**Kick-off memo: enclosed ribbon assembly machine**

Small solar module makers still solder connecting ribbon to cells by hand, and the joints vary. We will build them an enclosed, floor-standing machine that fluxes, lays, cuts and solders three ribbons onto one cell at a time. An operator fills it with cells and takes off each finished one. We plan 30 machines a year.

**It must take**
- Cells 156 mm square and 0.2 mm thick, with three busbars 52 mm apart.
- Tinned copper ribbon, 2 x 0.2 mm, on 1.2 kg spools: 140 mm across, 40 mm wide, 40 mm bore.
- 220 V single phase, at most 1.4 kW, and shop air at 0.6 MPa.

**Targets**
- One cell a minute, and 200 cells between refills.
- Ribbon within 0.5 mm of the busbar's centre, with at least 80 mm left free beyond one edge for the next cell.
- At most 5 N on the cell during soldering, because cells crack.
- Cell handling rated for 0.1 kg.
- At most 2,000 mm wide, 1,000 mm deep and 2,250 mm high with doors shut.
- At most 250 kg, and movable by two people across a workshop floor.
- Cells go in and come out between 850 and 1,250 mm above the floor.
- The work surface bears 300 N from someone leaning on it.

**Safety**
- People must be kept from moving and hot parts. ISO 13854 sets the gaps where fingers could be trapped.
- An emergency stop removes drive power and air, and nothing may drop when it does.

**Making it**
We are a small special-machine builder. There will be no moulds or dies made for this product, and two fitters assemble each machine.

**Design reasoning**

## What a thin cell and a limp ribbon demand

The cell weighs about 12 g and cracks easily. The ribbon cannot be pushed into place: over the 256 mm it must travel, a 2 x 0.2 mm strip buckles at π² × 110,000 × 0.00133 / 256² = 0.02 N. It has to be pulled, then held taut until it is soldered.

| Choice | Taken | Rejected, and why |
|---|---|---|
| Soldering | One iron; the nest steps 52 mm from lane to lane | Three irons: the iron with its slide is over 70 mm deep against a 52 mm pitch |
| Cell transfer | Arm that swings half a turn at 115 mm radius | Cross slide: 218 mm of stroke to hang on the lift |
| Laying ribbon | Travelling jaws | Feed rollers alone: the ribbon buckles |
| Fluxing | Ribbon dips in a tank, then passes felt wipers | Flux on the cell: it would run onto the hot nest |

## One table as the datum

The frame is 40 mm profile. A 10 mm plate at 950 mm carries the stations; dowels in its reamed holes align the cutter, feed, straightener and puller drive. The puller's drive hangs below, and its uprights pass through two slots.

The weakest place for a leaning person is the 236 mm strip between those slots. Taken as simply supported over their 542 mm length, it sees 300 × 542 / 4 / 3,933 = 10 MPa, and about 11 MPa beside the 32 mm cable port.

Reels and flux tank stand in a side frame on the right. Its roughly 20 kg overhang the castors by about 0.33 m: 65 N m, against some 870 N m from the rest.

## From reel to blade

- **Tension.** A 2.3 kg dancer hangs on two strands of each ribbon: 2.3 × 9.81 / 6 = 3.8 N per strand.
- **Straightening.** The middle of three rollers can be set to bite 0 to 4 mm.
- **Feed.** A 25 mm steel roller and a sprung urethane idler push the ends through 2.4 mm grooves to the cutter. A hand bail opens the nip 2 mm for threading.
- **Cutting.** Taking copper at 160 MPa in shear, one ribbon needs 0.4 × 160 = 64 N. Three together need 192 N, and the 20 mm cylinder is rated at 155 N. A 1° rake drops the edge 0.9 mm per lane, so the ribbons shear one at a time.

After the cut the jaws draw the ribbons 33 mm further, clear of the cutter, leaving 110 mm beyond the cell. A comb on the nest clamps them on rubber pads before the jaws open. The iron trails away from the comb and so keeps the ribbon taut.

## Heat without force

Two 100 W cartridges hold the nest at 100 °C. Warming its 1.0 kg plate by 80 K takes 1.0 × 900 × 80 / 200 = 360 s before losses. An 8 mm phenolic sheet keeps the heat from the guides.

The air slide that lowers the iron is rated at 45 N. It therefore runs on to its own stop, while the iron touches down 5.4 mm earlier and rides up a small guide. The iron then bears on the cell with only 0.23 kg × 9.81 = 2.3 N; drag may raise that to about 4 N.

## What the main axes need and have

| Axis | Needs | Has |
|---|---|---|
| Head, 400 W servo and belt | 5 kg (estimate) × 20 m/s² = 100 N | 78 N rated, 235 N peak |
| Puller, same servo, ball screw of 10 mm lead | 11 N from the ribbons, plus acceleration | 700 N, limited to 140 N when pushing |
| Jaw tip | 3.8 N of ribbon pull | 100 × 14 / 45 = 31 N grip; at a friction of 0.15 its two faces hold 9 N |
| Nest | About 3.5 kg, under 10 N | 100 N |
| Magazine | About 34 N, full | 150 N |
| Lift | 0.5 kg × 9.81 = 5 N | 150 N |
| Swing | Under 0.1 N m | 0.6 N m |
| Feed | 11 N plus the straightener's drag | 0.65 / 0.0125 = 52 N |

A belt could also drive the puller. I choose the screw for its stiffness, which sets where the ribbons end. Its drawback is inertia: screw and rotor act like about 24 kg on top of the puller's 4 kg. At 140 N a stop from 500 mm/s would take some 25 mm, but the bumper is 13 mm past the limit switch. The limit therefore applies to pushing only; braking at 700 N takes 5 mm.

## Thirty a year, without moulds or dies

| Pieces | Material | Process, and what it asks |
|---|---|---|
| Posts, rails | Aluminium 6063-T6 profile | Sawn, drilled and tapped in jigs; square ends |
| Table | Aluminium 6061-T6 | Laser-cut precision plate, routed, reamed, hard anodised |
| Carriages, brackets, hot plate | Aluminium 6061-T6 | Milled; inside corners take a cutter's radius |
| Insulators | Phenolic laminate | Milled from sheet |
| Jaw fingers | Stainless 303 (fixed), 420 (moving) | Milled |
| Blades | Tool steel O1 | Milled with stock, hardened, ground |
| Guide rollers | Acetal | Turned; grooves on the lanes |
| Drive and dancer rollers | Stainless 303 | Turned |
| Flux tank, lid | Stainless 304, 1 mm | Laser, folded, welded, passivated |
| Doors, walls | Steel DC01 | Laser, powder coated; doors folded to trays |
| Guards, roof | Acrylic, 5 mm | Laser; flat panes |
| Feed belt guard | PETG | Printed on its back |

Motors, cylinders, guides, bearings, ball screw, iron and switchgear are bought.

## Wires and tubes that move

Cables run in slotted ducts on the backplate and up the right rear post. A carrier feeds the head. The nest's heater cable is clamped at the table and rolls in a flat loop of 38 mm radius. Each suction cup's tube makes one 45 mm radius turn, which pays out as the arm dips and swings.

## Building and servicing

1. Slide the low rails down the posts, add the table rails, and fit castors and backplate.
2. Build the puller's rails, sled and screw under the table, lower the table over the posts (about 32 kg by now, so the two fitters need a hoist), then fit the puller's servo with its plate and cheeks.
3. Fit nest, puller head, cutter, feed, straightener and magazine.
4. Add beams, gantry and head, then switchgear, walls and side frame.
5. Close the guards, then fit control box and doors.

After a regrind, a new shim resets the 0.03 mm blade gap. The tank has a lift-off lid and a drain cock.

## Verdict against the brief

| Target | Result |
|---|---|
| One cell a minute | To be tested. Moves take about 16 s; with 5 s for take-off, each lane has 13 s, so the iron may go as slowly as 12 mm/s |
| 200 cells | Met: 50 / 0.2 = 250 |
| Cells, spools and air as given | Met: 156.2 mm between the nest's pins; 39.9 mm hubs with 44 mm of room for a spool; at 0.6 MPa the cutter, which needs the most force, has 155 N for 64 N |
| Ribbon within 0.5 mm | To be tested. The hot plate's growth opens the cell's play to ±0.22 mm; the guide adds ±0.2 mm. Only 0.08 mm remains for setting the jaws and for where the nest stops; if they need more, the cell pins must move closer together |
| 80 mm free | Met: 110 mm |
| 5 N on the cell | To be tested: 2 to 4 N expected from the iron, whose slide must be throttled so that touch-down stays under 5 N too. The nest's vacuum adds 0.06 × 794 = 48 N, spread along its grooves. The buyer must say whether the 5 N counts that; if so, the nest needs another way to hold the cell |
| 0.1 kg handling | Met: two cups, 18 mm inside the lip, hold about 15 N at 0.3 bar of vacuum, against 1 N of weight plus 0.1 × 20 / 0.5 = 4 N to keep the cell from sliding as the head accelerates |
| Size | Met: 1,785 x 862 x 2,016 mm; the front door still to come may add up to 138 mm of depth |
| 250 kg | Met on a 190 kg budget; could reach about 210 kg loaded, to be weighed; that leaves 40 kg for the door, shields and cover still to come |
| Movable | Met: on an uneven floor two diagonal castors can take 95 to 105 kg each, too much for 80 kg castors. All four are rated 200 kg, above the 250 / 2 + 31 = 156 kg of the heaviest machine allowed and a leaning person. At 3% rolling drag it takes 250 × 9.81 × 0.03 = 74 N to push, 37 N each |
| 850 to 1,250 mm | Met: magazine at 1,036 mm, hand-over at 1,124 mm |
| 300 N on the table | Met: about 11 MPa in the plate, which yields at some 240 MPa. A right-hand castor carries about 56 to 61 kg, and a lean right over it adds up to 31 kg: 92 kg of its 200 kg rating |
| 1.4 kW | Met by sum; input to be measured. The ratings make 800 + 200 + 150 + 240 = 1,390 W before losses, but at 500 mm/s the two servo axes use at most (235 + 140) × 0.5 = 188 W, not 800 W. That makes 778 W and leaves 622 W for losses |
| Stop, nothing drops | To be tested. Dumping the air stops the ejector, and a cell on the cups would fall; the ejector's check valve keeps the vacuum, and a vent valve, shut without current, lets go. The cups hold about 15 N against the cell's 0.012 × 9.81 = 0.12 N, so 99% of the vacuum may leak away first; how long that takes is to be tested. The 2.3 kg dancer would sink too, turning the unpowered feed motor with 11 × 0.0125 = 0.14 N m; that motor's power-off brake holds 0.3 N m. At the other end each reel's brake must hold 3.8 × 0.045 = 0.17 N m; its spring has still to be worked out for that. The relay cuts servo torque, opens two contactors and dumps the air. Check valves hold lift and cutter; a 5 to 16 N spring lifts the iron against 2.4 N. Whether the unpowered magazine holds its stack, and the open comb stays up its slope, is to be tested; if not, the first needs a brake and the second a check valve |
| Guarding | **Missed** |

The front is open, 474 mm high, for loading and take-off. It has no light curtain, the table slots have no covers and the head's belt has no guard. The ribbons come in through three slits in the right guard, 24 x 8 mm each: one window 210 mm wide would let an arm in, while a slit stops a finger well short of the first roller, 94 mm behind it. The blades open less than 6 mm, and the slots run 25 mm past the uprights at the tighter end, but tubes share that gap. The front needs protection before an operator runs the machine. A door, locked until all motion has stopped and barring any while it is open, must close it and so keep hands from slots and belt; whether it fits the 5 s for take-off is to be tested. It must stand more than 38 mm out from the frame: the tails of a swung cell sweep √(225² + 161²) = 277 mm round the arm's pivot, which lies 239 mm behind the frame's front. Iron and nest need heat shields, whose shape must be worked out to clear comb, jaws and picker, and a burn warning at the door for the tip and the nest's top, which must stay bare. The dancer needs a cover round its 353 mm stroke that still lets the ribbons be threaded.

One smaller trade-off: the iron's guide block has only 3 mm of thread, and its two M3 screws engage 2.5 mm of it. The load is light, but they need threadlocker and care.

## Open front, bare heat, uncovered dancer

The model that follows still lacks the front door, the heat shields, the burn warning and the dancer's cover. They hold up its release.

design.py (build123d, millimetres) builds the pieces and their assembly, and ends with product, the parts list, where each made piece names the folder of its shop programs. Its other words: bodies: what moves as one, the first standing still; joins: how the copies of a body hold; joints: a tree, each at 0 in the pose drawn; stops: copies that meet at the end of a range; loops: pins that close a linkage; couples: gears, screws, belts and cables; springs: their two ends; cables: drawn only; order: each copy with the way it comes from, and how far; show: about six seconds of the product at work; along: threaded on before the wire is fixed; carries: the load of its use; yearly: how many are made in a year; spec: the ratings, loads, sizes and flows of such a product; drives: what moves each axis; tools: tool points with their payload; unit: two parts of one bought reducer or screw. Part 1 of 7:

FILE: design.py
"""Enclosed ribbon assembly machine: it fluxes, lays, cuts and solders three ribbons onto a 156 mm solar cell."""

import itertools
import math
from functools import cache, wraps

from build123d import *


UP, BACK, RIGHT = Vector(0, 0, 1), Vector(0, 1, 0), Vector(1, 0, 0)
DOWN, FRONT, LEFT = -UP, -BACK, -RIGHT
CUT = Mode.SUBTRACT


def both(half, about=0):
    return (about - half, about + half)


def row(count, pitch, about=0):
    return tuple(about + (k - (count - 1) / 2) * pitch for k in range(count))


def grid(x, y, z):
    """Every point with these coordinates; each is one value or several."""
    return [Vector(p) for p in itertools.product(*(v if isinstance(v, tuple) else (v,) for v in (x, y, z)))]


# Metric screws
PITCH = {3: 0.5, 4: 0.7, 5: 0.8, 6: 1, 8: 1.25, 10: 1.5, 12: 1.75}
TAP_DRILL = {3: 2.5, 4: 3.3, 5: 4.2, 6: 5, 8: 6.8, 10: 8.5, 12: 10.2}
CLEAR = {3: 3.4, 4: 4.5, 5: 5.5, 6: 6.6, 8: 9}
COUNTERBORE = {3: 6.5, 4: 8, 5: 10, 6: 11, 8: 14}
CAP_HEAD = {3: (5.5, 2.5), 4: (7, 3), 5: (8.5, 4), 6: (10, 5), 8: (13, 6)}  # ISO 4762: head, key
BUTTON_HEAD = {3: (5.7, 2), 4: (7.6, 2.5), 5: (9.5, 3), 6: (10.5, 4), 8: (14, 5)}  # ISO 7380: head, key
SUNK_HEAD = 2.24  # ISO 10642: head over thread
NUT = {3: (5.5, 2.4), 4: (7, 3.2), 5: (8, 4.7), 6: (10, 5.2), 8: (13, 6.8)}  # ISO 4032: across flats, high
DOWEL = 6
CLINCH_HOLE = 6.4

# Frame: 40 x 40 profile, slot 8
BAR, SLOT, SLOT_LIP, CORE, KEY_HOLE = 40, 8.2, 4.3, 6.8, 7
HALF = BAR / 2
WIDTH, DEPTH, FOOT_Z, TOP_Z = 1120, 800, 84, 1610
SIDE_X, FACE_Y = WIDTH / 2, DEPTH / 2
POST_X, POST_Y = SIDE_X - HALF, FACE_Y - HALF
INSIDE_X, INSIDE_Y = SIDE_X - BAR, FACE_Y - BAR
TABLE_Z, TABLE_T, TABLE_W, TABLE_D, TABLE_R = 950, 10, 1200, 860, 30
UNDER_Z = TABLE_Z - TABLE_T
LOW_Z, MID_Z, BEAM_Z, HIGH_Z = FOOT_Z + HALF, UNDER_Z - HALF, 1444, TOP_Z - HALF
BEARER_Y, BEAM_Y = both(200), (-215, 0)
BOLT_SEAT, END_THREAD = 14, 24
WING_Y, WING_MID_Z = -140, 312
TABLE_SCREWS = grid(both(417), both(POST_Y), 0) + grid(both(POST_X), row(3, 255), 0)
CORNERS = [Pos(x * POST_X, y * POST_Y, FOOT_Z) * Rot(0, 0, 90 * k) for k, (x, y) in enumerate([(-1, -1), (1, -1), (1, 1), (-1, 1)])]
FOOT_PLATE, FOOT_T, FOOT_SCREW, CASTER_IN = 90, 15, 55, 16
FOOT_SCREWS = grid(FOOT_SCREW, 0, 0) + grid(0, FOOT_SCREW, 0)
WHEEL_D, WHEEL_W, TRAIL = 50, 22, 18
CASTERS = grid(both(POST_X - CASTER_IN), both(POST_Y - CASTER_IN), 0)

# Bought motion parts
RAIL_PITCH, RAIL_SEAT, GUIDE_H, BLOCK_HOLES, BLOCKS = 60, 7.2, 24, both(13), both(20.5)  # EG15 guide, short blocks
HEAD_RAIL, LONG_RAIL, SHORT_RAIL, RAIL_W, RAIL_BAR = 480, 460, 220, 15, 20
SERVO_PILOT, SERVO_HOLES, SERVO_FLANGE = 50, both(24.75), 7  # 60 mm flange, bolt circle 70
STEPPER_PILOT, STEPPER_HOLES = 22, both(15.5)  # NEMA 17
BLOCK_SEAT, BUMPER_D, BUMPER_LONG = 5, 20, 15
SWITCH_H, SWITCH_EYE, SWITCH_GAP, OVERRUN = 8, -5, 1, 13  # a servo stops from 500 mm/s at 20 m/s2 in half the overrun
FLAG_HOLES, FLAG_LONG, FLAG_H, FLAG_T = row(3, 20), 56, 14, 10


def switch_row(x, span):
    """Limit, home and limit; the flag covers a limit's eye one overrun before the bumper is met."""
    low, high = x + span[0] + OVERRUN - FLAG_LONG / 2, x + span[1] - OVERRUN + FLAG_LONG / 2
    return tuple(eye - SWITCH_EYE for eye in (low, low + 45, high))


WASHER_T, SEAT_PRESS = 1.6, 0.01  # pressed bearing seats N7, floating ones H7, turning journals k5
BEARINGS = {688: (8, 10.6, 16, 5), 6000: (10, 15.1, 26, 8), 6001: (12, 17.1, 28, 8)}  # bore, over the inner ring, outside, width

# Stations on the table: heights count from its top, and the middle ribbon runs along y = 0
CELL, CELL_T, LANE_PITCH, RIBBON_H = 156, 0.2, 52, 80
LANES = row(3, LANE_PITCH)

# Puller
PULLER_X, PULLER_RANGE, PULLER_W, PULLER_Y, PLATE_T = -302, (-58, 290), 94, 120, 10
PULLER_RAIL_X, PULLER_RAIL_Y = PULLER_X + sum(PULLER_RANGE) / 2, both(80)
TABLE_SLOT = (-432, 110)  # ends 25 beyond the uprights at their stop, the finger gap of ISO 13854
CARRIAGE_T = 12
SLED_TOP = -TABLE_T - GUIDE_H
SLED_Z = SLED_TOP - CARRIAGE_T
SLED_SCREWS, CHEEK_T, CHEEK_Z, CHEEK_SCREW_Z, BRIDGE_SCREWS = both(33), 14, 58, 68, both(17)
BRIDGE_Z, BRIDGE_TOP = 81, 89
SCREW_Z, NUT_HOLES, NUT_SCREWS, NUT_HOUSE = -72, both(13.4), grid(both(12), both(24), 0), 40  # SFU1610
TAIL_BLOCK_X, TAIL_BLOCK_T, DRIVE_BLOCK_X, DRIVE_BLOCK_T, MOTOR_PLATE_X = -438, 32, 62, 24, 135
TAIL_JOURNAL_X, TAIL_BLOCK_ROWS, TAIL_BLOCK_DOWELS = TAIL_BLOCK_X + TAIL_BLOCK_T / 2 - 2, both(10), both(10)
DRIVE_BOX_W, DRIVE_CHEEK_SCREWS, RAIL_DOWELS = 80, (-12, 36), both(180)
HANGER_SCREWS, HANGER_SEAT, COVER_SCREWS, COVER_T, NUT_SEAT, THRUST_SEAT = both(22), 4, both(16), 5, 28, 28
PULLER_STOP_Z = SLED_Z + CARRIAGE_T / 2 - SCREW_Z  # the sled meets its bumpers end on
PULLER_SWITCHES = grid(switch_row(PULLER_X, PULLER_RANGE), -113, -TABLE_T)
PULLER_FLAG_Z = -TABLE_T - SWITCH_H - SWITCH_GAP - FLAG_H / 2
JAW_W, JAW_TIP, PIVOT_X, PIVOT_Z, LEVER_ARM, LEVER_T, JAW_STROKE = 16, 157, 112, 87, 14, 6, 3
JAW_SCREWS, JAW_TOP, JAW_CYLINDER, JAW_CYLINDER_SCREWS, JAW_PORTS = (29, 41), 95, (-72, 20), (-38, 12), (-62, -8)
JAW_ROD_Z, JAW_ROD_END, PIVOT_D, LINK_PIN_D, TONGUE_T = PIVOT_Z + LEVER_ARM, 32, 4, 3, 2.5

# Heated nest, and the plate for the ribbons' tails that travels with it
NEST_X, NEST_W, NEST_D, NEST_TOP, NEST_RAIL_X = -62, 160, 170, 76, both(50)
NEST_SLED_Z, NEST_SLED_LEFT, NEST_SLED_D = RAIL_BAR + GUIDE_H, -75, 152
INSULATOR_Z, HOT_Z = NEST_SLED_Z + PLATE_T, 62
HOT_SCREWS, HEATER_Y, HEATER_D, HEATER_LONG, PROBE_Y, EARTH_Y = grid(both(62), both(69), 0), both(33), 8, 62, -16, 16
HOT_MID = (HOT_Z + NEST_TOP) / 2
VACUUM_X, VACUUM_Y, VACUUM_GROOVE = -65, both(LANE_PITCH / 2), 3
CELL_PIN_D, CELL_PIN_SEAT, CELL_PLAY = 4, 6, 0.2
CELL_PINS = grid(both(50), both((CELL + CELL_PLAY + CELL_PIN_D) / 2), 0)
LEAD_Z, LEAD_PLATE_Y, LEAD_PLATE_SCREWS, LEAD_NUT_SCREWS = 22, 70, both(26), both(9)
TAIL_X, TAIL_W, TAIL_Z, TAIL_T, TAIL_PILLAR_D, TAIL_PILLARS = 76, 108, 69, 5, 12, grid(both(41), both(68), 0)
NEST_SWITCH, NEST_EJECTOR, NEST_EJECTOR_SCREWS = Vector(NEST_X + 10, -62), Vector(-485, 105), both(12)
NEST_STOP = Vector(NEST_X - 13, -65)  # a pin that the lead nut's block meets 2 beyond the front end of its travel
HEATER_BOX_SCREWS, HEATER_CABLE_D, SADDLE_EAR = both(31), 7, Vector(0, -14, 3)
LOOP_SADDLE, UNDER_SADDLES = Vector(-232, -40), grid((-285, -360, -435), 50, -TABLE_T)

# Ribbon hold-down on the nest: a comb that slides down a slope onto three pads
COMB_X, COMB_Y, COMB_T, COMB_SLOPE, COMB_STROKE = 46, 31, 10, 30, 15
COMB_SHIFT = COMB_STROKE * math.cos(math.radians(COMB_SLOPE))
COMB_NOSE, COMB_STEM, COMB_TOP, COMB_SPINE, COMB_LEG = -3, (6, 12), 81, (54.5, 61), (-7, 23)
COMB_SLIDE_T, COMB_TABLE_T, COMB_SCREWS, COMB_HANGER_SCREWS = 24, 8, (-36, -18), grid(-7, (-9, 25), 0)
COMB_PAD = (COMB_T, (-5, 3), (0, NEST_TOP - TAIL_Z - TAIL_T))

# Cutter
CUTTER_X, CUTTER_W, CUTTER_Y, CUTTER_T, CUTTER_STROKE = 164, 60, 110, 16, 15
CUTTER_SPLIT, CROWN_Z, CROWN_TOP, TIE_SCREWS = 86, 145, 160, both(21)  # a lifted cell's tails swing out over the crown
ANVIL_Z, ANVIL_SCREWS, PILLARS, PILLAR_D, BUSH_D = 52, grid((7, 21), 0, 60), grid(12, both(84), 0), 10, 14
PILLAR_SEAT, PILLAR_LONG, SHIELD_T, SHIELD_SCREWS = 15, 90, 1.5, both(72)
RAM_Z, RAM_TOP, RAM_ROD_X, CYLINDER_SCREWS = 104, 126, 4, both(12.75)
BLADE_T, BLADE_LONG, BLADE_SCREWS, BLADE_EDGE_Z = 5, 140, row(4, 38), 84.5  # the blades open less than 6, too little for a finger
FIXED_BLADE_H, MOVING_BLADE_H, FIXED_HOLE, MOVING_HOLE = 26, 38, 18, 30.5
BLADE_RAKE, BLADE_GAP, SHIM_T = 1, 0.03, 0.5
FOOT_X, FOOT_SLOTS, FOOT_SCREW_Z, FOOT_REACH = 14, both(8), 36, 20
FOOT_H, FOOT_OUT, FOOT_WALL = 55, 30, 6
TEE_Z, TEE_SCREWS = 139, both(7)

# Feed rollers
FEED_X, FEED_Y, FEED_SPAN, FEED_SHOULDER, FEED_NECK, FEED_TOP = 290, 100, (-93, 20), 70, -14, 105
FEED_FEET, FEED_DOWEL, GUIDE_SCREWS = (-80, 8), -68, (-82, -26)
DRIVE_ROLLER_D, PINCH_ROLLER_D, PINCH_AXLE_D, PINCH_SPRING, PINCH_LIFT = 25, 18, 8, 12, 2
BAIL_PIVOT, BAIL_GRIP, BAIL_Y, BAIL_T = -9, 30, FEED_Y + PLATE_T + 0.5, 2
BAIL_TURN, PINCH_AXLE_END = math.degrees(math.atan(-PINCH_LIFT / BAIL_PIVOT)), BAIL_Y + BAIL_T + 0.5
SPRING_CAP_T, SPRING_CAP_SCREWS = 3, both(8)
GUIDE_SPAN, GUIDE_GROOVE, GUIDE_TOP, GUIDE_COVER_T, FIBRE_X, FIBRE_D = (FEED_SPAN[0], -19), 2.4, 82, 2, -80, 2.2
MOUTH_W, MOUTH_LONG, MOUTH_DROP = 8, 14, 2
DRIVE_ROLLER_Z, PINCH_Z = RIBBON_H - DRIVE_ROLLER_D / 2, RIBBON_H + PINCH_ROLLER_D / 2
FEED_MOTOR = Vector(-43.5, FEED_Y, 26)  # shifted in its holes to tension the belt
FEED_BELT = Vector(0, FEED_Y, DRIVE_ROLLER_Z) - FEED_MOTOR
AMPLIFIER_SCREWS, BELT_GUARD_SCREWS, BELT_GUARD_H = both(20), (31, 43), 21

# Straightener
STAND_X, STAND_W, STAND_D, STAND_LEG_T, STAND_Z, STAND_TOP = 420, 180, 214, 15, 44, 60
STAND_LEGS, STAND_SCREWS, KNOB_X = both((STAND_W - STAND_LEG_T) / 2), both(70), both(51)
PAD_T, CHEEK_BAR, STRAIGHT_X, STRAIGHT_Z = 6, (130, 16, 18), row(3, 28), 75
SHAFT_D, SHAFT_LONG, ROLLER_D, BIG_ROLLER_D, GROOVE_W, GROOVE_DEEP = 12, 180, 25, 45, 20, 2
ROLLER_END = SHAFT_LONG / 2 - 0.5
SMALL_ROLLER_D, BITE, BITE_RANGE = 20, 2, 4  # how far the middle roller presses the ribbon down between the other two
STRAIGHT_ROLLERS = [Vector(x, 0, RIBBON_H - SMALL_ROLLER_D / 2 + GROOVE_DEEP if x else RIBBON_H + SMALL_ROLLER_D / 2 - GROOVE_DEEP - BITE) for x in STRAIGHT_X]

# Magazine and the pile of spare cells
MAGAZINE_X, MAGAZINE_Y, MAGAZINE_W, MAGAZINE_T, MAGAZINE_LIFT = -73, -270, 184, 6, 50
RUNNER_X, RUNNER, RUNNER_SCREWS, RUNNER_DOWEL = 100, (60, 220, 10), grid(10, both(50), 0), -14
FENCE, FENCE_AT, FENCE_OUT, FENCE_SCREWS = (20, 10, 70), both(54), 83.3, both(5)  # 0.3 of play round a cell
LIFT_Z, LIFT_T = 21, 5  # fully raised, the platform is level with the nest
MAST, MAST_Y, MAST_SCREWS, JET_Z = (30, 10, 80), 98, both(8), 74  # behind the stack
STACK_EYE_Z, STACK_EYE_SCREWS, MAST_PORT = NEST_TOP - 0.5, (-7, -20), Vector(MAGAZINE_X, MAGAZINE_Y + MAST_Y + 15)
PILE_X, PILE_Y, PILE_H, PILE_PAD = 225, -334, 20, 4
TABLE_PORTS = [Vector(490, -340), Vector(-232, 52), Vector(225, 150), Vector(100, 76)]
PORT_D, RISER_PORT, RISER_PORT_D, MOTOR_PORT = 32, Vector(488, 322), 50, Vector(NEST_X + 30, 104)
SMALL_PORT_D, TABLE_EARTH = 12, Vector(330, 300)
EDGE_ANGLE, CUTTER_PORTS, FEED_PULLEY_D, ROLLER_BORE = 60, (36, 90), 14.5, 12.3

# Gantry: heights count from the beam plate's underside
BEAM_PLATE_X, BEAM_PLATE_T, BEAM_SCREWS, CLIP_HOLES = (-205, 410), 12, (-180, 40, 330), row(6, 15, -160)
GANTRY_Z = BEAM_Z - HALF - BEAM_PLATE_T
HEAD_X, HEAD_RANGE, HEAD_W, HEAD_RAIL_X, HEAD_RAIL_Y, HEAD_BLOCKS = 143, (-260, 45), 86, 91, (-185, -115), both(BLOCKS[1], 16)
BELT_Y, IDLER_X, HEAD_MOTOR_X, HEAD_PULLEY_D, BELT_T, BELT_W, BELT_TOP = -60, -166, 374, 30.7, 1.7, 9, -8.5  # HTD 5M, 20 teeth
CLAMP_X, CLAMP_W, CLAMP_T, CLAMP_FACE = 23, 40, 16, BELT_Y + HEAD_PULLEY_D / 2
STOP_BLOCK, STOP_SCREWS, STOP_STUD = (12, 20, 39), both(5), Vector(0, 4, -31)  # between the belt's runs, 3 clear of its teeth
HEAD_STOPS = [Vector(HEAD_X + CLAMP_X + end + side * (CLAMP_W / 2 + BUMPER_LONG + STOP_BLOCK[0] / 2), BELT_Y) for end, side in zip(HEAD_RANGE, both(1))]
HEAD_SWITCHES = grid(switch_row(HEAD_X, HEAD_RANGE), -203, 0)

# Head: x and z from the middle of the carriage's top
HEAD_Z = GANTRY_Z - RAIL_BAR - GUIDE_H
CARRIAGE_Y, FRONT_T, FRONT_SCREWS, HEAD_FLAG_Z = (-208, -36), 8, both(20), RAIL_BAR + GUIDE_H - SWITCH_H - SWITCH_GAP - FLAG_H / 2
RISER_Y, RISER_H, RISER_SCREWS = (-178, -80), 22, both(20)
DECK_TOP = -CARRIAGE_T - RISER_H
DECK_Z, DECK_MID, DECK_LEFT, DECK_BACK = DECK_TOP - CARRIAGE_T, DECK_TOP - CARRIAGE_T / 2, -83, 80
CLAMP_FEET, CLAMP_SCREWS, CLAMP_MID = grid(both(8), CLAMP_FACE - CLAMP_T / 2, 0), grid(both(15), 0, (22.5, 39)), RAIL_BAR + GUIDE_H + BELT_TOP - BELT_W / 2
LIFT_FACE, LIFT_Y, LIFT_FOOT, LIFT_STROKE, LIFT_THICK = -13, -223, -200, 100, 21
LIFT_X, LIFT_SCREWS, LIFT_PORTS, LIFT_HANGER_SCREWS, TOOL_SCREWS = LIFT_FACE - LIFT_THICK / 2, grid(0, both(23.5), (15, 138)), (45, 110), both(15, LIFT_Y), both(20)
SHELF_TOP, SHELF_T, SWING_PILOT, SWING_SHAFT = LIFT_FOOT - 14, 8, 14, 6
SWING_X, SWING_Y, ARM_T = -11, (MAGAZINE_Y - LANE_PITCH) / 2, 8  # halfway between the magazine and the nest at its front end
ARM_TOP, HELD_CELL, CUP_H = SHELF_TOP - SHELF_T - 2, Vector(-37, MAGAZINE_Y - SWING_Y), 12  # the bellows give 2 on a cell
CUPS = [HELD_CELL + Vector(13, -20) * side for side in both(1)]  # between the ribbons
EJECTOR_SCREWS, JUNCTION_Y, JUNCTION_SCREWS = grid((11, 36), -150, 0), -236, both(8)

# Soldering iron
TIP_X, TIP_Z, IRON_LEAN, IRON_STROKE, IRON_LONG = 78, 1059, 43, 50, 248
GRIP_D, CLAMP_AT, SADDLE_Y, SPACER_T, SLIDE_FACE, SLIDE_Y, SLIDE_BACK = 24, 146, 19, 3, 32, 40, 56
CAP_SCREWS, SADDLE_SCREWS, SLIDE_SCREWS, SLIDE_BORES = both(17), both(7.5), (101, 131), both(6.5)
SLIDE_MID, SLIDE_FOOT, SLIDE_TOP, SLIDE_END_T = (SLIDE_Y + SLIDE_BACK) / 2, 84, 182, 7
FLOAT_RAIL, FLOAT_RAIL_H, FLOAT_HOLES, FLOAT_BLOCK, FLOAT_ROWS, FLOAT_TRAVEL = 75, 6.5, row(4, 20), 40, both(8), 13  # MGN9H guide
FLOAT_THREAD, SADDLE_FLOOR = 3, 2.5  # the MGN9H block is tapped M3 x 3
FLOAT_AT = CLAMP_AT + FLOAT_ROWS[0] + FLOAT_TRAVEL / 2
RETURN_SPRING, SPRING_POST_D, SPRING_POST_EYE = 86, 4, 8
SPRING_POSTS = grid(-13, SLIDE_MID, tuple(SLIDE_FOOT - SLIDE_END_T / 2 + up for up in (0, RETURN_SPRING + SPRING_POST_D)))
COLUMN_X, COLUMN_RODS, COLUMN_D, COLUMN_FOOT, COLUMN_LONG = -111, both(15), 8, -213, 135
ROD_BLOCK, ROD_BLOCK_Z, ROD_BLOCK_SCREWS, ROD_SET_Z = (64, 18, 20), (-188, -96), grid((0, 26), 0, -4.5), 5
COLUMN_Y, SWIVEL_T, IRON_HANGER_SCREWS = DECK_BACK - ROD_BLOCK[1] / 2, 6, (-70, -25)

# On the front beam
VALVES_X, REGULATOR_X, STATION_X, VALVE_COUNT = -268, 18, 242, 10
VALVE_ROW = row(VALVE_COUNT, 34)
BEAM_FEET = (*both(185, VALVES_X), *both(46, REGULATOR_X), *both(89, STATION_X))

# Side frame
WING_X, STAY_X, REEL_POST_X, REEL_BAR_Z, REEL_BAR_END, REEL_POST_TOP = 1045, 824, 1005, 1270, 668, 1480
WING_INSIDE, WING_BACK, WING_FRONT = WING_X - HALF, WING_Y + HALF, WING_Y - HALF
REEL_AT, REEL_PLATE, REEL_PLATE_SCREWS = [(927, 1262), (772, 1305), (895, 1425)], ((735, 1025), (1250, 1460)), [(750, REEL_BAR_Z), (870, REEL_BAR_Z), (REEL_POST_X, 1320), (REEL_POST_X, 1440)]
REEL_D, REEL_W, HUB_D, HUB_LONG, HUB_GAP, HUB_FLANGE, COLLAR_W, BRAKE_T = 140, 40, 40, 70, 26, 14, 12, 5
SPINDLE_LONG, SPINDLE_FLAT, STANDOFF = 130, 5, 50
REEL_OFFSETS = (0, STANDOFF, 2 * STANDOFF)  # each reel stands within 2 of its lane
TANK_X, TANK_Z, TANK_H, TANK_FLOOR, TANK_RIM, TANK_Y, TANK_T = 927, 337, 103, 51, 70, 114, 1
TANK_ARMS, TANK_ARM_LONG, LID_SLOTS = both(33), 280, both(42)
DIP_D, DIP_AT, DRAIN_Z, WIPER_D, WIPER_LONG = 12, Vector(-20, 0, 27), 11, 22, 150
WIPERS = grid(both(WIPER_D / 2 - 0.5, -37), 0, 84)  # each felt is squeezed 0.5
DANCER_X, DANCER_Z, DANCER_RODS, DANCER_ROD_D, DANCER_H, HOLDER_H, HOLDER_SCREWS = 731, 515, both(17), 8, 24, 20, both(32)
REST_D, REST_WALL, DANCER_BUSH_D, DANCER_BORE, BUSH_FLANGE = 10, 0.8, 15, 14, 1
DANCER_BUSH_LONG = 45  # long bushings carry the overhung roller; they are flush with the block's top
DANCER_FOOT = DANCER_H / 2 - DANCER_BUSH_LONG
ARM_LONG, ARM_THICK = 50, -WING_BACK - SHAFT_LONG / 2
SMALL_ARMS, BIG_ARMS = [(627, MID_Z, 53), (770, MID_Z, 90), (972, MID_Z, 131), (REEL_POST_X, 1018, 200)], [(901, MID_Z, 90)]  # slot point and angle
OUTRIGGER, OUTRIGGER_LONG, OUTRIGGER_AT, OUTRIGGER_T = (WING_X, 668, 44.5), 188, 115, 8
WOUND_D = 90

# Cabinet
DOOR_W, DOOR_H, DOOR_T, DOOR_LIP, DOOR_X, DOOR_Z = 517, 772, 1.2, 12, 260, (LOW_Z + MID_Z) / 2
HINGES, HINGE_OUT, HINGE_LEAF, HINGE_H, HINGE_SCREWS = both(285), 6, 31, 50, both(15)
PULL_X, PULL_HOLE, CATCH_X, DOOR_SWITCH_X = 40, (35, 103), 60, 130
PANEL_T, PANEL_H, PANEL_SCREWS = 1, 836, row(3, 360)
FLOOR_SCREWS = grid(row(3, 400), both(POST_Y), 0)
AIR_Y, AIR_Z, AIR_SCREWS = -250, 750, both(36)
FAN_AT, VENT_AT, FAN_HOLES, SWITCH_AT, INLET_AT = Vector(-455, 300), Vector(-455, -280), both(41.25), Vector(470, 250), Vector(470, -330)  # in the rear wall
WALL_EARTH = Vector(420, -330)

# Guards
GUARD_T, GUARD_SEAT, GUARD_HOLE, STRIP_Z = 5, 12, 10, BEAM_Z - HALF
STRIP_TOP_BLOCKS, STRIP_SIDE_BLOCK, SIDE_BLOCKS, UPPER_BLOCK, ROOF_BLOCKS = row(3, 457), 1449, row(3, 176, 1189), 1517, row(3, 400)
RIBBON_SLIT, RIBBON_SLIT_Z, ROOF_PORT = (24, 8), 1001, Vector(-495, -335, 0)
WALL_PORT = Vector(SIDE_X + PANEL_T, AIR_Y + 70, AIR_Z)

# Control box: from the middle of its bezel's back, seen from the front
BOX_W, BOX_H, BOX_R, BOX_T, BOX_DEEP, BOX_Z, BOX_Y = 402, 324, 22, 1.5, 110, 1445, -392
BEZEL_T, RECESS, RECESS_DEEP, FACIA_T = 15, (328, 276), 9, 2
FACIA_Z, FACIA_SCREWS, BOX_PILLARS = BEZEL_T - RECESS_DEEP + FACIA_T, grid(both(155), both(129), 0), grid(both(182), both(148), 0)
BOX_MOUNTS, BOX_PORT = row(3, 110), Vector(SIDE_X + BOX_T, -315, 1335)
BOX_ANGLE, BOX_ANGLE_T, BOX_ANGLE_LONG, BOX_ANGLE_X, BOX_ANGLE_HOLE = 40, 6, 270, BOX_T - BOX_W / 2, 25
SCREEN_AT, SCREEN_HOLE, CONTROLLER_AT, CONTROLLER_HOLE, BUTTON_HOLE = Vector(-44, 26), (192, 138), Vector(98, 12), 45, 22.3  # 7 inch, 1/16 DIN, IEC 60947-5-1
BUTTONS, STOP_AT = grid(row(4, 47, -48), -94, 0) + grid(CONTROLLER_AT.X, -45, 0), Vector(95, -94)
TOWER_X, TOWER_PLATE, TOWER_T, TOWER_SCREW, TOWER_LAMPS = 25, (-HALF, 62), 10, 52, (1820, 1884, 1948)

# Backplate: seen from the front, at heights above the floor
BACKPLATE_W, BACKPLATE_T, BACKPLATE_SCREWS = 760, 1.5, row(3, 330)
POWER_ROW, DRIVE_ROW, TERMINAL_ROW, DUCT_ROWS, DIN_SCREWS = 790, 510, 250, (660, 360), row(3, 340)
SERVO_DRIVES, STEPPER_DRIVERS, SERVO_DRIVE_SCREWS = (-300, -225), row(3, 45, 105), both(76)
SHORT_DIN_X, SHORT_DIN_SCREWS = 200, both(160)
BREAKERS, CONTACTOR_X, SAFETY_X, SUPPLY_X, PLC_X, RELAY_X = row(3, 37, -280), -190, -145, -90, 90, 260
SECOND_CONTACTOR_X, FUSES_X = 305, -40
MAINS_STRIP_X, SIGNAL_STRIP_X, EARTH_AT, FRAME_EARTH = 250, -150, Vector(350, 170), Vector(420, INSIDE_Y, LOW_Z)
RISER_DUCT_Z, RISER_DUCT_SCREWS = 1270, both(200)
PCB, PCB_HOLES, PCB_X, PCB_RISE = (110, 70, 1.6), grid(both(50), both(30), 0), -30, 10
PLUG_PITCH, SUPPLY_PLUG, VALVE_PLUG, PLC_PLUG = 5.08, Vector(-38, 27), Vector(-15, 27), Vector(-15, -27)  # MSTB 2.5 headers
LAMP_H, DUCT_PITCH = 56, 15

# ---------------------------------------------------------------- features

PIECES, THREADS = {}, []


def facing(way, points, x=None):
    """A place at each point, with its z along way."""
    return [Plane(origin=p, x_dir=x, z_dir=way).location for p in points]


def block(x, y, z, mode=Mode.ADD):
    """A box; each size is a span (from, to), or a width about 0."""
    spans = [sorted(s) if isinstance(s, tuple) else both(s / 2) for s in (x, y, z)]
    with Locations(Vector([low for low, _ in spans])):
        Box(*(high - low for low, high in spans), align=Align.MIN, mode=mode)


def boss(way, points, d, high, mode=Mode.ADD):
    with Locations(*facing(way, points)):
        Cylinder(d / 2, high, align=(Align.CENTER, Align.CENTER, Align.MIN), mode=mode)


def cone(way, points, d, top_d, high, mode=Mode.ADD):
    with Locations(*facing(way, points)):
        Cone(d / 2, top_d / 2, high, align=(Align.CENTER, Align.CENTER, Align.MIN), mode=mode)


def hexagon(z, flats, high, mode=Mode.ADD):
    with BuildSketch(Plane.XY.offset(z)) as outline:
        RegularPolygon(flats / 2, 6, major_radius=False)
    extrude(outline.sketch, high, mode=mode)


def drill(face, points, d, deep):
    """Holes into the face that looks this way."""
    boss(-face, points, d, deep, CUT)


def blind(face, points, d, deep):
    """Holes that end in the drill's point."""
    drill(face, points, d, deep)
    cone(-face, [p - face * deep for p in points], d, 0, 0.3 * d, CUT)


def thread(male, way, points, m, long, pitch=None):
    THREADS.extend({"male": male, "d": m, "pitch": pitch or PITCH[m], "from": list(p), "to": list(p + way * long)} for p in points)


def tap(face, points, m, deep, pitch=None):
    drill(face, points, m, deep)
    thread(False, -face, points, m, deep, pitch)


def tap_blind(face, points, m, deep):
    blind(face, points, TAP_DRILL[m], deep + 3 * PITCH[m])
    tap(face, points, m, deep)


def ream_blind(face, points, d, deep):
    blind(face, points, d - 0.15, deep + 1)
    drill(face, points, d, deep)


def stud(way, points, m, long, pitch=None):
    boss(way, points, m, long)
    thread(True, way, points, m, long, pitch)


def counterbore(face, points, m, through, deep=None):
    drill(face, points, CLEAR[m], through)
    drill(face, points, COUNTERBORE[m], deep or m + 0.5)


def countersink(face, points, m, through):
    drill(face, points, CLEAR[m], through)
    cone(-face, points, SUNK_HEAD * m, m, (SUNK_HEAD - 1) * m / 2, CUT)


def slots(plane, points, long, wide, deep, turn=0):
    with BuildSketch(plane) as outline:
        with Locations(*points):
            SlotOverall(long, wide, rotation=turn)
    extrude(outline.sketch, -deep, mode=CUT)


def rounded(plane, wide, high, radius, thick, mode=Mode.ADD):
    with BuildSketch(plane) as outline:
        RectangleRounded(wide, high, radius)
    extrude(outline.sketch, thick, mode=mode)


def prism(plane, corners, thick, mode=Mode.ADD):
    """An outline of corners (u, v) or (u, v, radius), extruded along the plane's normal."""
    with BuildSketch(plane) as outline:
        Polygon(*(c[:2] for c in corners), align=None)
        for u, v, radius in (c for c in corners if len(c) > 2):
            fillet(outline.vertices().sort_by_distance((u, v, 0))[0], radius)
    extrude(outline.sketch, thick, dir=plane.z_dir, mode=mode)


def turned(corners, mode=Mode.ADD):
    """An outline of corners (diameter, z), revolved about z."""
    with BuildSketch(Plane.XZ) as outline:
        Polygon(*((d / 2, z) for d, z in corners), align=None)
    revolve(outline.sketch, Axis.Z, mode=mode)


def folded(plane, path, t, wide, radius=None):
    """Sheet that lies to the left of the path, with an inside radius of one thickness unless given."""
    path = [Vector(p) for p in path]
    lefts = [UP.cross(b - a).normalized() for a, b in zip(path, path[1:])]
    near, far = [], []
    for p, before, after in zip(path, [lefts[0], *lefts], [*lefts, lefts[-1]]):
        q, turn = p + (before + after) * (t / (1 + before.dot(after))), before.cross(after).Z
        near.append((p.X, p.Y, (radius or t) + t * (turn > 0)) if abs(turn) > 1e-6 else (p.X, p.Y))
        far.append((q.X, q.Y, (radius or t) + t * (turn < 0)) if abs(turn) > 1e-6 else (q.X, q.Y))
    prism(plane.offset(-wide / 2), near + far[::-1], wide)


def piece(name=None, **facts):
    """Lists a piece under its function's name, or under a name that takes its sizes."""

    def listed(make):
        @cache
        @wraps(make)
        def build(*sizes):
            THREADS.clear()
            part = make(*sizes)
            part.label = name.format(*sizes) if name else make.__name__[5:].replace("_", " ").capitalize()
            entry = {key: value.format(*sizes) if isinstance(value, str) else value for key, value in facts.items()}
            if "bought" not in entry:
                entry["folder"] = make.__name__[5:]
            elif THREADS:
                entry["threads"] = list(THREADS)
            PIECES[part.label] = entry
            return part

        return build

    return listed


def made(material="aluminium 6061-T6", finish="aluminium", **facts):
    return piece(material=material, finish=finish, **facts)


def bought(what, finish, material, grams=None, **facts):
    return piece(bought=what, finish=finish, material=material, **({"grams": grams} if grams else {}), **facts)


CENTRE = grid(0, 0, 0)

# ---------------------------------------------------------------- standard parts


@piece("Cap screw M{}x{}", bought="ISO4762 M{}x{}", finish="blackened steel")
def make_cap_screw(m, long):
    head, key = CAP_HEAD[m]
    with BuildPart() as p:
        boss(UP, CENTRE, head, m)
        boss(DOWN, CENTRE, m, long)
        hexagon(m, key, -0.55 * m, CUT)
    return p.part


@piece("Button screw M{}x{}", bought="ISO7380 M{}x{}")
def make_button_screw(m, long):
    head, key = BUTTON_HEAD[m]
    with BuildPart() as p:
        turned([(0, -long), (m, -long), (m, 0), (head, 0), (head, 0.08 * m), (0.9 * head, 0.22 * m), (0.78 * m, 0.55 * m), (0, 0.55 * m)])
        hexagon(0.55 * m, key, -0.35 * m, CUT)
    return p.part


@piece("Sunk screw M{}x{}", bought="ISO10642 M{}x{}")
def make_sunk_screw(m, long):
    with BuildPart() as p:
        turned([(0, -long), (m, -long), (m, (1 - SUNK_HEAD) * m / 2), (SUNK_HEAD * m, 0), (0, 0)])
        hexagon(0, BUTTON_HEAD[m][1], -0.4 * m, CUT)
    return p.part


@piece("Set screw M{}x{}", bought="ISO4026 M{}x{}")
def make_set_screw(m, long):
    with BuildPart() as p:
        boss(DOWN, CENTRE, m, long)
        chamfer(p.edges().sort_by(Axis.Z)[0], 0.12 * m)
        hexagon(0, m / 2, -0.39 * long, CUT)
    return p.part


@piece("Nut M{}", bought="ISO4032 M{}")
def make_nut(m):
    with BuildPart() as p:
        hexagon(0, *NUT[m])
        drill(DOWN, CENTRE, m, NUT[m][1])
    return p.part


@piece("Dowel {}x{}", bought="ISO2338 {}x{}")
def make_dowel(d, long):
    with BuildPart() as p:
        boss(UP, CENTRE, d, long)
        chamfer(p.edges().filter_by(GeomType.CIRCLE), d / 10)
    return p.part


@piece("Clinch nut M5", bought="CLINCH M5")
def make_clinch_nut():
    with BuildPart() as p:
        turned([(5, -0.9), (CLINCH_HOLE, -0.9), (CLINCH_HOLE, 0), (8.7, 0), (8.7, 2), (5, 2)])
    return p.part


@bought("serrated hammer nut M{}, slot 8", "zinc steel", "steel", name="Hammer nut M{}")
def make_hammer_nut(m):
    """On the profile's face, with x along the slot."""
    with BuildPart() as p:
        block(7.8, 16, (-9.5, -SLOT_LIP))
        boss(UP, grid(0, 0, -SLOT_LIP), 7.8, SLOT_LIP - 1.5)
        tap(UP, grid(0, 0, -1.5), m, 8)
    return p.part


# ---------------------------------------------------------------- frame


def slot_outline():
    """One of the four slots, across the face at y = 20."""
    half = [(SLOT / 2, HALF), (SLOT / 2, HALF - SLOT_LIP), (8, HALF - SLOT_LIP), (8, 18), (10.4, 18), (10.4, 11.7), (5.5, 6.8)]
    return half + [(-x, y) for x, y in reversed(half)]


@cache
def profile_section():
    with BuildSketch() as section:
        RectangleRounded(BAR, BAR, 1.5)
        Circle(CORE / 2, mode=CUT)
        with PolarLocations(0, 4):
            Polygon(*reversed(slot_outline()), align=None, mode=CUT)
        with GridLocations(30.4, 30.4, 2, 2):
            RectangleRounded(6.2, 6.2, 0.5, mode=CUT)
    return section.sketch


def profile(long, tapped=(1, 1)):
    """A length of profile along z, about its middle, with M8 in the core at either end."""
    extrude(Pos(0, 0, -long / 2) * profile_section(), long)
    for face, wanted in zip((DOWN, UP), tapped):
        if wanted:
            tap(face, [face * (long / 2)], 8, END_THREAD)


def bolt_seats(face, along):
    counterbore(face, [face * HALF + UP * z for z in along], 8, BAR, BOLT_SEAT)


extruded = made("aluminium 6063-T6")


@extruded
def make_post():
    middle = (FOOT_Z + TOP_Z) / 2
    with BuildPart() as p:
        profile(TOP_Z - FOOT_Z)
        levels = (LOW_Z - middle, MID_Z - middle, HIGH_Z - middle)
        drill(RIGHT, grid(HALF, 0, levels), KEY_HOLE, BAR)  # the key reaches the rails' end screws
        drill(BACK, grid(0, HALF, (*levels, BEAM_Z - middle)), KEY_HOLE, BAR)
    return p.part


@extruded
def make_long_rail():
    with BuildPart() as p:
        profile(2 * INSIDE_X)
    return p.part


@extruded
def make_side_rail():
    with BuildPart() as p:
        profile(2 * INSIDE_Y)
    return p.part


@extruded
def make_low_right_rail():
    with BuildPart() as p:
        profile(2 * INSIDE_Y)
        bolt_seats(LEFT, [WING_Y])
    return p.part


@extruded
def make_left_table_rail():
    with BuildPart() as p:
        profile(2 * INSIDE_Y)
        bolt_seats(RIGHT, BEARER_Y)
    return p.part


@extruded
def make_right_table_rail():
    with BuildPart() as p:
        profile(2 * INSIDE_Y)
        bolt_seats(RIGHT, BEARER_Y)
        bolt_seats(LEFT, [WING_Y])
    return p.part


@extruded
def make_beam_rail():
    with BuildPart() as p:
        profile(2 * INSIDE_Y)
        bolt_seats(RIGHT, BEAM_Y)
    return p.part


@extruded
def make_wall_stud():  # takes the side frame's middle rail
    with BuildPart() as p:
        profile(MID_Z - LOW_Z - BAR, (0, 0))
        bolt_seats(LEFT, [WING_MID_Z - (MID_Z + LOW_Z) / 2])
    return p.part


@bought("cast corner bracket {0} x {0}, slot 8", "aluminium", "aluminium", name="Corner bracket {}")
def make_corner_bracket(leg):
    """In the corner, with its legs along x and z."""
    with BuildPart() as p:
        prism(Plane.XZ.offset(-17.5), [(0, 0), (leg, 0), (leg, 5), (5, leg), (0, leg)], 35)
        block((5, leg), 29, (5, leg), CUT)
        drill(UP, grid(leg - 18, 0, 5), CLEAR[6], 5)
        drill(RIGHT, grid(5, 0, leg - 18), CLEAR[6], 5)
    return p.part


def bracket_seats(leg, up):
    """Where a corner bracket's two screws (5 up) or hammer nuts (0 up) sit."""
    return facing(UP, grid(leg - 18, 0, up), RIGHT) + facing(RIGHT, grid(up, 0, leg - 18), UP)


@bought("PVC cover strip for slot 8, cut to {} mm", "black plastic", "PVC", name="Slot strip {}", flexible=True)
def make_slot_strip(long):
    """On the profile's face, with x along the slot."""
    half = [(5, 0.5), (5, 0), (4.05, 0), (4.05, -SLOT_LIP), (4.5, -SLOT_LIP), (3.8, -5.8), (3.2, -5.8), (3.2, -0.5)]
    with BuildPart() as p:
        prism(Plane.YZ.offset(-long / 2), half + [(-y, z) for y, z in reversed(half)], long)
    return p.part


@bought("end cap for 40 x 40 profile", "black plastic", "PA6")
def make_end_cap():
    with BuildPart() as p:
        rounded(Plane.XY, BAR, BAR, 1.5, 3)
        boss(DOWN, grid(both(15.2), both(15.2), 0), 6.25, 8)
    return p.part


@made()
def make_caster_plate():
    with BuildPart() as p:
        block((-HALF, FOOT_PLATE - HALF), (-HALF, FOOT_PLATE - HALF), (-FOOT_T, 0))
        fillet(p.edges().filter_by(Axis.Z), 2)
        countersink(DOWN, grid(0, 0, -FOOT_T), 8, FOOT_T)
        countersink(DOWN, [s + DOWN * FOOT_T for s in FOOT_SCREWS], 6, FOOT_T)
        tap(UP, grid(CASTER_IN, CASTER_IN, 0), 12, FOOT_T)
    return p.part


CASTER = "heavy-duty swivel castor, 50 mm solid polyamide wheel, M12 stem, 200 kg, with brake"


@bought(CASTER, "zinc steel", "steel", 60)
def make_caster_stem():
    top = FOOT_Z - FOOT_T
    with BuildPart() as p:
        turned([(0, top - 14.1), (18, top - 14.1), (18, top - 12.1), (12, top - 12.1), (12, top - 7), (40, top - 7), (40, top - 4), (0, top - 4)])
        hexagon(top - 4, 19, 4)
        stud(UP, grid(0, 0, top), 12, FOOT_T - 1)
    return p.part


@bought(CASTER, "zinc steel", "steel", 140)
def make_caster_fork():
    top, axle = FOOT_Z - FOOT_T - 7, WHEEL_D / 2
    with BuildPart() as p:
        prism(Plane.YZ.offset(-16), [(16, top - 2), (-24, top - 2), (-TRAIL - 9, axle - 8, 6), (-TRAIL + 7, axle - 8, 6), (16, top - 14)], 32)
        block(27, 100, (0, top - 5), CUT)
        boss(DOWN, grid(0, 0, top), 44, 5)
        drill(UP, grid(0, 0, top), 12.1, 5)
        block(20, (15, 44), (top - 5, top - 3))  # brake pedal
        boss(RIGHT, grid(-19, -TRAIL, axle), 8, 42)
        with BuildSketch(*(Plane((x, -TRAIL, axle), BACK, RIGHT) for x in (-21, 16))):  # the axle's head and nut
            RegularPolygon(6.5, 6, major_radius=False)
        extrude(amount=5)
        boss(RIGHT, grid((-13.5, WHEEL_W / 2 + 0.2), -TRAIL, axle), 12, 2.3)
    return p.part


@bought(CASTER, "grey plastic", "PA6", 45)
def make_caster_wheel():
    with BuildPart() as p:
        boss(RIGHT, grid(-WHEEL_W / 2, 0, 0), WHEEL_D, WHEEL_W)
        fillet(p.edges().filter_by(GeomType.CIRCLE), 5)
        drill(RIGHT, grid(WHEEL_W / 2, 0, 0), 8.1, WHEEL_W)
    return p.part


# ---------------------------------------------------------------- parts that the axes share

GUIDE = "linear guide EG15: rail cut to length, with sealed short blocks"
SERVO = "AC servo motor 60 mm, 220 V 400 W 2.8 A, 1.27 N m, 17-bit encoder"
STEPPER = "stepper motor NEMA 17 x 60, 24 V 2.1 A, 0.8 N m, with power-off brake 0.3 N m, 24 V 0.2 A"


def rail_holes(long):
    return row(math.ceil(long / RAIL_PITCH), RAIL_PITCH)


@bought(GUIDE, "steel", "steel", name="Guide rail {}")
def make_guide_rail(long):
    with BuildPart() as p:
        block(long, RAIL_W, (0, 12.5))
        drill(RIGHT, grid(long / 2, both(8.5), 8), 5, long)
        drill(UP, grid(rail_holes(long), 0, 12.5), CLEAR[4], 12.5)
        drill(UP, grid(rail_holes(long), 0, 12.5), 7.5, 12.5 - RAIL_SEAT)
    return p.part


@bought(GUIDE, "steel", "steel", 90)
def make_guide_block():
    with BuildPart() as p:
        block(24, 34, (4.5, GUIDE_H))
        block(40, 33, (4.5, GUIDE_H - 0.5))
        block(40, 15.1, (0, 12.55), CUT)
        boss(RIGHT, grid(-20, both(8.5), 8), 4.9, 40)
        tap(UP, grid(0, BLOCK_HOLES, GUIDE_H), 4, 6)
    return p.part


def rail_bar(long):
    block(long + 4, RAIL_BAR, (0, RAIL_BAR))
    drill(UP, grid(rail_holes(long), 0, RAIL_BAR), CLEAR[4], RAIL_BAR)


@bought(SERVO, "black paint", "aluminium", 1100)
def make_servo_stator():
    with BuildPart() as p:
        rounded(Plane.XY, 60, 60, 4, -100)
        for x, y in itertools.product(both(1), both(1)):
            block((19.5 * x, 30 * x), (19.5 * y, 30 * y), (-100, -SERVO_FLANGE), CUT)
        boss(DOWN, grid(0, 0, -100), 54, 30)
        block(20, (25, 40), (-92, -72))  # power plug
        block(16, (22, 38), (-124, -108))  # encoder plug
        boss(UP, CENTRE, SERVO_PILOT - 0.04, 3)
        drill(UP, grid(SERVO_HOLES, SERVO_HOLES, 0), CLEAR[5], SERVO_FLANGE)
        turned([(0, 3), (14.1, 3), (14.1, -19.9), (31, -19.9), (31, -85.1), (14.1, -85.1), (14.1, -111), (0, -111)], CUT)
    return p.part


@bought(SERVO, "steel", "steel", 300)
def make_servo_rotor():
    with BuildPart() as p:
        turned([(0, 30), (13, 30), (14, 29.5), (14, -20), (30, -20), (30, -85), (14, -85), (14, -110), (0, -110)])
        block((6, 8), 14, (8, 30), CUT)
    return p.part


def stepper_case(shaft, long=40, back=False):
    block(42, 42, (-long, 0))
    for x, y in itertools.product(both(1), both(1)):
        prism(Plane.XY, [(21 * x, 21 * y), (17.5 * x, 21 * y), (21 * x, 17.5 * y)], -long, CUT)
    boss(UP, CENTRE, STEPPER_PILOT - 0.05, 2)
    block((21, 27), 16, (1 - long, 11 - long))  # plug
    tap(UP, grid(STEPPER_HOLES, STEPPER_HOLES, 0), 3, 4.5)
    drill(UP, grid(0, 0, 2), shaft + 0.1, long + 2 if back else 39)
    drill(UP, grid(0, 0, -8.9), 22.5, 22.2)


def stepper_core(shaft, long):
    turned([(0, long), (shaft - 1, long), (shaft, long - 0.5), (shaft, -9), (22, -9), (22, -31), (shaft, -31), (shaft, -36), (0, -36)])


@bought("rubber bumper 20 x 15, stud M6 x 10", "black rubber", "rubber", 12)
def make_end_stop():
    with BuildPart() as p:
        boss(UP, CENTRE, BUMPER_D, BUMPER_LONG)
        stud(DOWN, CENTRE, 6, 10)
    return p.part


@bought("flat inductive proximity switch 8 x 8, senses all metals at 2 mm, 24 V 15 mA", "black plastic", "PBT-GF30", 15)
def make_limit_switch():
    with BuildPart() as p:
        block((-9, 14), 8, (0, SWITCH_H))
        countersink(UP, grid(0, 0, SWITCH_H), 3, SWITCH_H)
    return p.part


@made("mild steel S235", "zinc steel")
def make_switch_flag():
    with BuildPart() as p:
        block(FLAG_LONG, FLAG_H, (0, FLAG_T))
        tap(UP, grid(FLAG_HOLES, 0, FLAG_T), 4, FLAG_T)
    return p.part


def throttle_body(*sockets):
    hexagon(0, 8, 3)
    boss(UP, grid(0, 0, 3), 9, 10)
    boss(UP, grid(0, 0, 13), 6, 5)
    for way in sockets:
        boss(way, grid(0, 0, 8), 8, 15)
        drill(way, [way * 15 + UP * 8], 4, 8)
    stud(DOWN, CENTRE, 5, 3.5)


@bought("one-way air throttle, M5, elbow for 4 mm tube", "chrome", "brass", 9)
def make_throttle():
    with BuildPart() as p:
        throttle_body(RIGHT)
    return p.part


@bought("one-way air throttle, M5, tee for two 4 mm tubes", "chrome", "brass", 12)
def make_tee_throttle():
    with BuildPart() as p:
        throttle_body(RIGHT, LEFT)
    return p.part


@bought("all-metal push-in fitting, M5, straight for 4 mm tube, FKM seals, 150 C", "chrome", "brass", 4)
def make_tube_fitting():
    with BuildPart() as p:
        hexagon(0, 9, 11)
        boss(UP, grid(0, 0, 11), 8, 5)
        stud(DOWN, CENTRE, 5, 3.5)
        drill(UP, grid(0, 0, 16), 4, 12)
        drill(UP, grid(0, 0, 16), 2, 20)
    return p.part


@bought("knurled knob screw M6 x {}", "black plastic", "steel", 16, name="Knob M6x{}")
def make_knob(long):
    with BuildPart() as p:
        turned([(0, 0), (12, 0), (12, 7), (22, 11), (22, 17), (20, 18), (0, 18)])
        drill(UP, [place.position + UP * 18 for place in PolarLocations(12, 12)], 3.5, 10)
        stud(DOWN, CENTRE, 6, long)
    return p.part


@bought("large washer ISO 7093 M6", "zinc steel", "steel")
def make_large_washer():
    with BuildPart() as p:
        ring(6.4, 18, WASHER_T)
    return p.part


@piece("Washer M3", bought="ISO7089 M3")
def make_washer():
    with BuildPart() as p:
        ring(3.2, 7, 0.5)
    return p.part


@piece("Sealing washer M6", bought="NYLON M6")
def make_sealing_washer():
    with BuildPart() as p:
        ring(6.4, 12, WASHER_T)
    return p.part


@bought("toothed lock washer DIN 6798 A 5.3", "zinc steel", "steel")
def make_toothed_washer():
    with BuildPart() as p:
        ring(5.3, 10, 0.6)
    return p.part


def ring(bore, outside, wide):
    turned([(bore, 0), (outside, 0), (outside, wide), (bore, wide)])


@piece("Inner ring {}", bought="BEARING {}")
def make_inner_ring(number):
    bore, inner, _, wide = BEARINGS[number]
    with BuildPart() as p:
        ring(bore, inner, wide)
    return p.part


@piece("Outer ring {}", bought="BEARING {}")
def make_outer_ring(number):
    _, inner, outside, wide = BEARINGS[number]
    with BuildPart() as p:
        ring(inner + 0.1, outside, wide)
    return p.part


def timing_pulley(outside, teeth, groove, bore, hub, hub_long, wide, screw):
    """Hub at z = 0, then the flanged teeth; the set screw comes from +x."""
    boss(UP, grid(0, 0, hub_long + 1), outside, wide)
    drill(DOWN, [place.position + UP * (hub_long + 1) for place in PolarLocations(outside / 2 - groove / 6, teeth)], groove, wide)
    boss(UP, grid(0, 0, (hub_long, hub_long + wide + 1)), 1.2 * outside + 1, 1)
    boss(UP, CENTRE, hub, hub_long)
    drill(DOWN, CENTRE, bore, hub_long + wide + 2)
    tap(RIGHT, grid(hub / 2, 0, hub_long / 2), screw, (hub - bore) / 2 + 1)


def belt_loop(centres, inside, thick, wide):
    """From a pulley at the origin to one along x."""
    with BuildSketch() as band:  # the belt has teeth inside
        with Locations((centres / 2, 0)):
            SlotCenterToCenter(centres, inside + 2 * thick)
            SlotCenterToCenter(centres, inside, mode=CUT)
    extrude(band.sketch, wide)


# ---------------------------------------------------------------- table


def moved(points, x=0, y=0, z=0):
    return [p + (x, y, z) for p in points]

def level(points, z=0):
    return [Vector(p.X, p.Y, z) for p in points]


@made(finish="#77777a anodised aluminium")
def make_table():
    with BuildPart() as p:
        with BuildSketch():
            RectangleRounded(TABLE_W, TABLE_D, TABLE_R)
            with GridLocations(2 * POST_X, 2 * POST_Y, 2, 2):
                RectangleRounded(BAR + 1, BAR + 1, 1.5, mode=CUT)
            with Locations(*grid(sum(TABLE_SLOT) / 2, both(PULLER_Y + PLATE_T / 2), 0)):
                SlotOverall(TABLE_SLOT[1] - TABLE_SLOT[0], PLATE_T + 4, mode=CUT)
        extrude(amount=-TABLE_T)
        drill(UP, TABLE_PORTS, PORT_D, TABLE_T)
        drill(UP, [RISER_PORT], RISER_PORT_D, TABLE_T)
        drill(UP, [MOTOR_PORT, MAST_PORT], SMALL_PORT_D, TABLE_T)
        tap(UP, [TABLE_EARTH], 5, TABLE_T)
        countersink(UP, TABLE_SCREWS, 6, TABLE_T)
        counterbore(UP, hanger_screws(0), 6, TABLE_T, HANGER_SEAT)
        tap(UP, level([(place * Pos(SADDLE_EAR)).position for place in saddle_places()]), 4, TABLE_T)
        drill(UP, moved(grid(MAST_SCREWS, MAST_Y, 0), MAGAZINE_X, MAGAZINE_Y), CLEAR[5], TABLE_T)
        tap(UP, moved(grid(rail_holes(LONG_RAIL), PULLER_RAIL_Y, 0), PULLER_RAIL_X), 4, TABLE_T)
        tap(UP, level([*PULLER_SWITCHES, NEST_SWITCH]) + moved(grid(0, NEST_EJECTOR_SCREWS, 0), *NEST_EJECTOR), 3, TABLE_T)
        tap(UP, moved(grid(NEST_RAIL_X, rail_holes(SHORT_RAIL), 0) + grid(LEAD_PLATE_SCREWS, LEAD_PLATE_Y, 0), NEST_X), 4, TABLE_T)
        drill(UP, moved(grid(FEED_FEET, both(FEED_Y + PLATE_T / 2), 0), FEED_X), CLEAR[5], TABLE_T)
        runners = [Vector(MAGAZINE_X + side * (RUNNER_X + s.X), MAGAZINE_Y + s.Y, 0) for side in both(1) for s in RUNNER_SCREWS]
        feet = grid(CUTTER_X + FOOT_X, both(CUTTER_Y + CUTTER_T + FOOT_REACH), 0)
        tap(UP, runners + feet + moved(grid(STAND_LEGS, STAND_SCREWS, 0), STAND_X), 6, TABLE_T)
        drill(UP, table_dowels() + hanger_dowels() + rail_dowels() + [NEST_STOP], DOWEL, TABLE_T)
        drill(UP, grid(MAGAZINE_X, MAGAZINE_Y, 0), STEPPER_PILOT + 0.5, TABLE_T)
        countersink(UP, moved(grid(STEPPER_HOLES, STEPPER_HOLES, 0), MAGAZINE_X, MAGAZINE_Y), 3, TABLE_T)
    return p.part


def table_dowels():
    """Two H7 holes each for cutter, feed and straightener."""
    return grid(CUTTER_X - FOOT_X, both(CUTTER_Y + CUTTER_T / 2), 0) + grid(FEED_X + FEED_DOWEL, both(FEED_Y + PLATE_T / 2), 0) + moved(grid(STAND_LEGS, 0, 0), STAND_X)


def hanger_screws(z):
    """Four for the tail block, then two each for the drive block and the servo plate."""
    return moved(grid(TAIL_BLOCK_ROWS, HANGER_SCREWS, z), TAIL_BLOCK_X) + grid((DRIVE_BLOCK_X, MOTOR_PLATE_X), HANGER_SCREWS, z)


def hanger_dowels():
    """They line up the ball screw's bearings and its motor."""
    return grid(TAIL_BLOCK_X, TAIL_BLOCK_DOWELS, 0) + grid((DRIVE_BLOCK_X, MOTOR_PLATE_X), 0, 0)


def rail_dowels():
    """The rear rail is pushed against these; the front one is set by running the sled along it."""
    return moved(grid(RAIL_DOWELS, PULLER_RAIL_Y[1] + (RAIL_W + DOWEL) / 2, 0), PULLER_RAIL_X)


def saddle_places():
    return facing(UP, [LOOP_SADDLE], FRONT) + facing(DOWN, UNDER_SADDLES, LEFT)


@bought("cable saddle clamp 14 x 7, for one M4 screw", "black plastic", "PA6")
def make_cable_saddle():
    with BuildPart() as p:
        block(10, 18, (0, HEATER_CABLE_D + 2))
        block(10, (SADDLE_EAR.Y - 5, 0), (0, SADDLE_EAR.Z))
        block(10, 14, (0, HEATER_CABLE_D), CUT)
        drill(UP, [SADDLE_EAR], CLEAR[4], SADDLE_EAR.Z)
    return p.part


@bought("rubber grommet for a {} mm hole in {} mm", "black rubber", "rubber", name="Grommet {}x{}")
def make_grommet(hole, thick):
    with BuildPart() as p:
        turned([(hole - 4, 1.5), (hole + 5, 1.5), (hole + 5, 0), (hole, 0), (hole, -thick), (hole + 1.2, -thick), (hole - 1, -thick - 2), (hole - 4, -thick - 2)])
    return p.part


# ---------------------------------------------------------------- puller drive, under the table

BALL_SCREW = "ball screw SFU1610 x 539 with flanged nut, ends machined"
THRUST = "angular contact ball bearing 7001, 12 x 28 x 8, of a matched pair"


def hanging_plate(thick, wide, below, rows=0, dowels=0):
    """About the screw's axis, up to the table."""
    top = -TABLE_T - SCREW_Z
    block(thick, wide, (-below, top))
    tap_blind(UP, grid(rows, HANGER_SCREWS, top), 6, 16)
    ream_blind(UP, grid(0, dowels, top), DOWEL, 9)


def drive_box_wall(thick, below):
    """One of the two plates between the drive cheeks."""
    hanging_plate(thick, DRIVE_BOX_W, below)
    for face in (FRONT, BACK):
        tap_blind(face, grid(0, face.Y * DRIVE_BOX_W / 2, DRIVE_CHEEK_SCREWS), 5, 12)


@made()
def make_screw_tail_block():
    with BuildPart() as p:
        hanging_plate(TAIL_BLOCK_T, 60, 22, TAIL_BLOCK_ROWS, TAIL_BLOCK_DOWELS[1])
        slots(Plane.XY.offset(-TABLE_T - SCREW_Z), [(0, TAIL_BLOCK_DOWELS[0])], DOWEL + 2, DOWEL + 0.03, 9, 90)  # the second dowel only squares the block
        drill(RIGHT, grid(TAIL_BLOCK_T / 2, 0, 0), 20, TAIL_BLOCK_T)
        drill(RIGHT, grid(TAIL_BLOCK_T / 2, 0, 0), BEARINGS[6000][2], 12)  # the bearing floats 2 each way
        tap_blind(RIGHT, grid(TAIL_BLOCK_T / 2, 0, PULLER_STOP_Z), 6, 12)
    return p.part
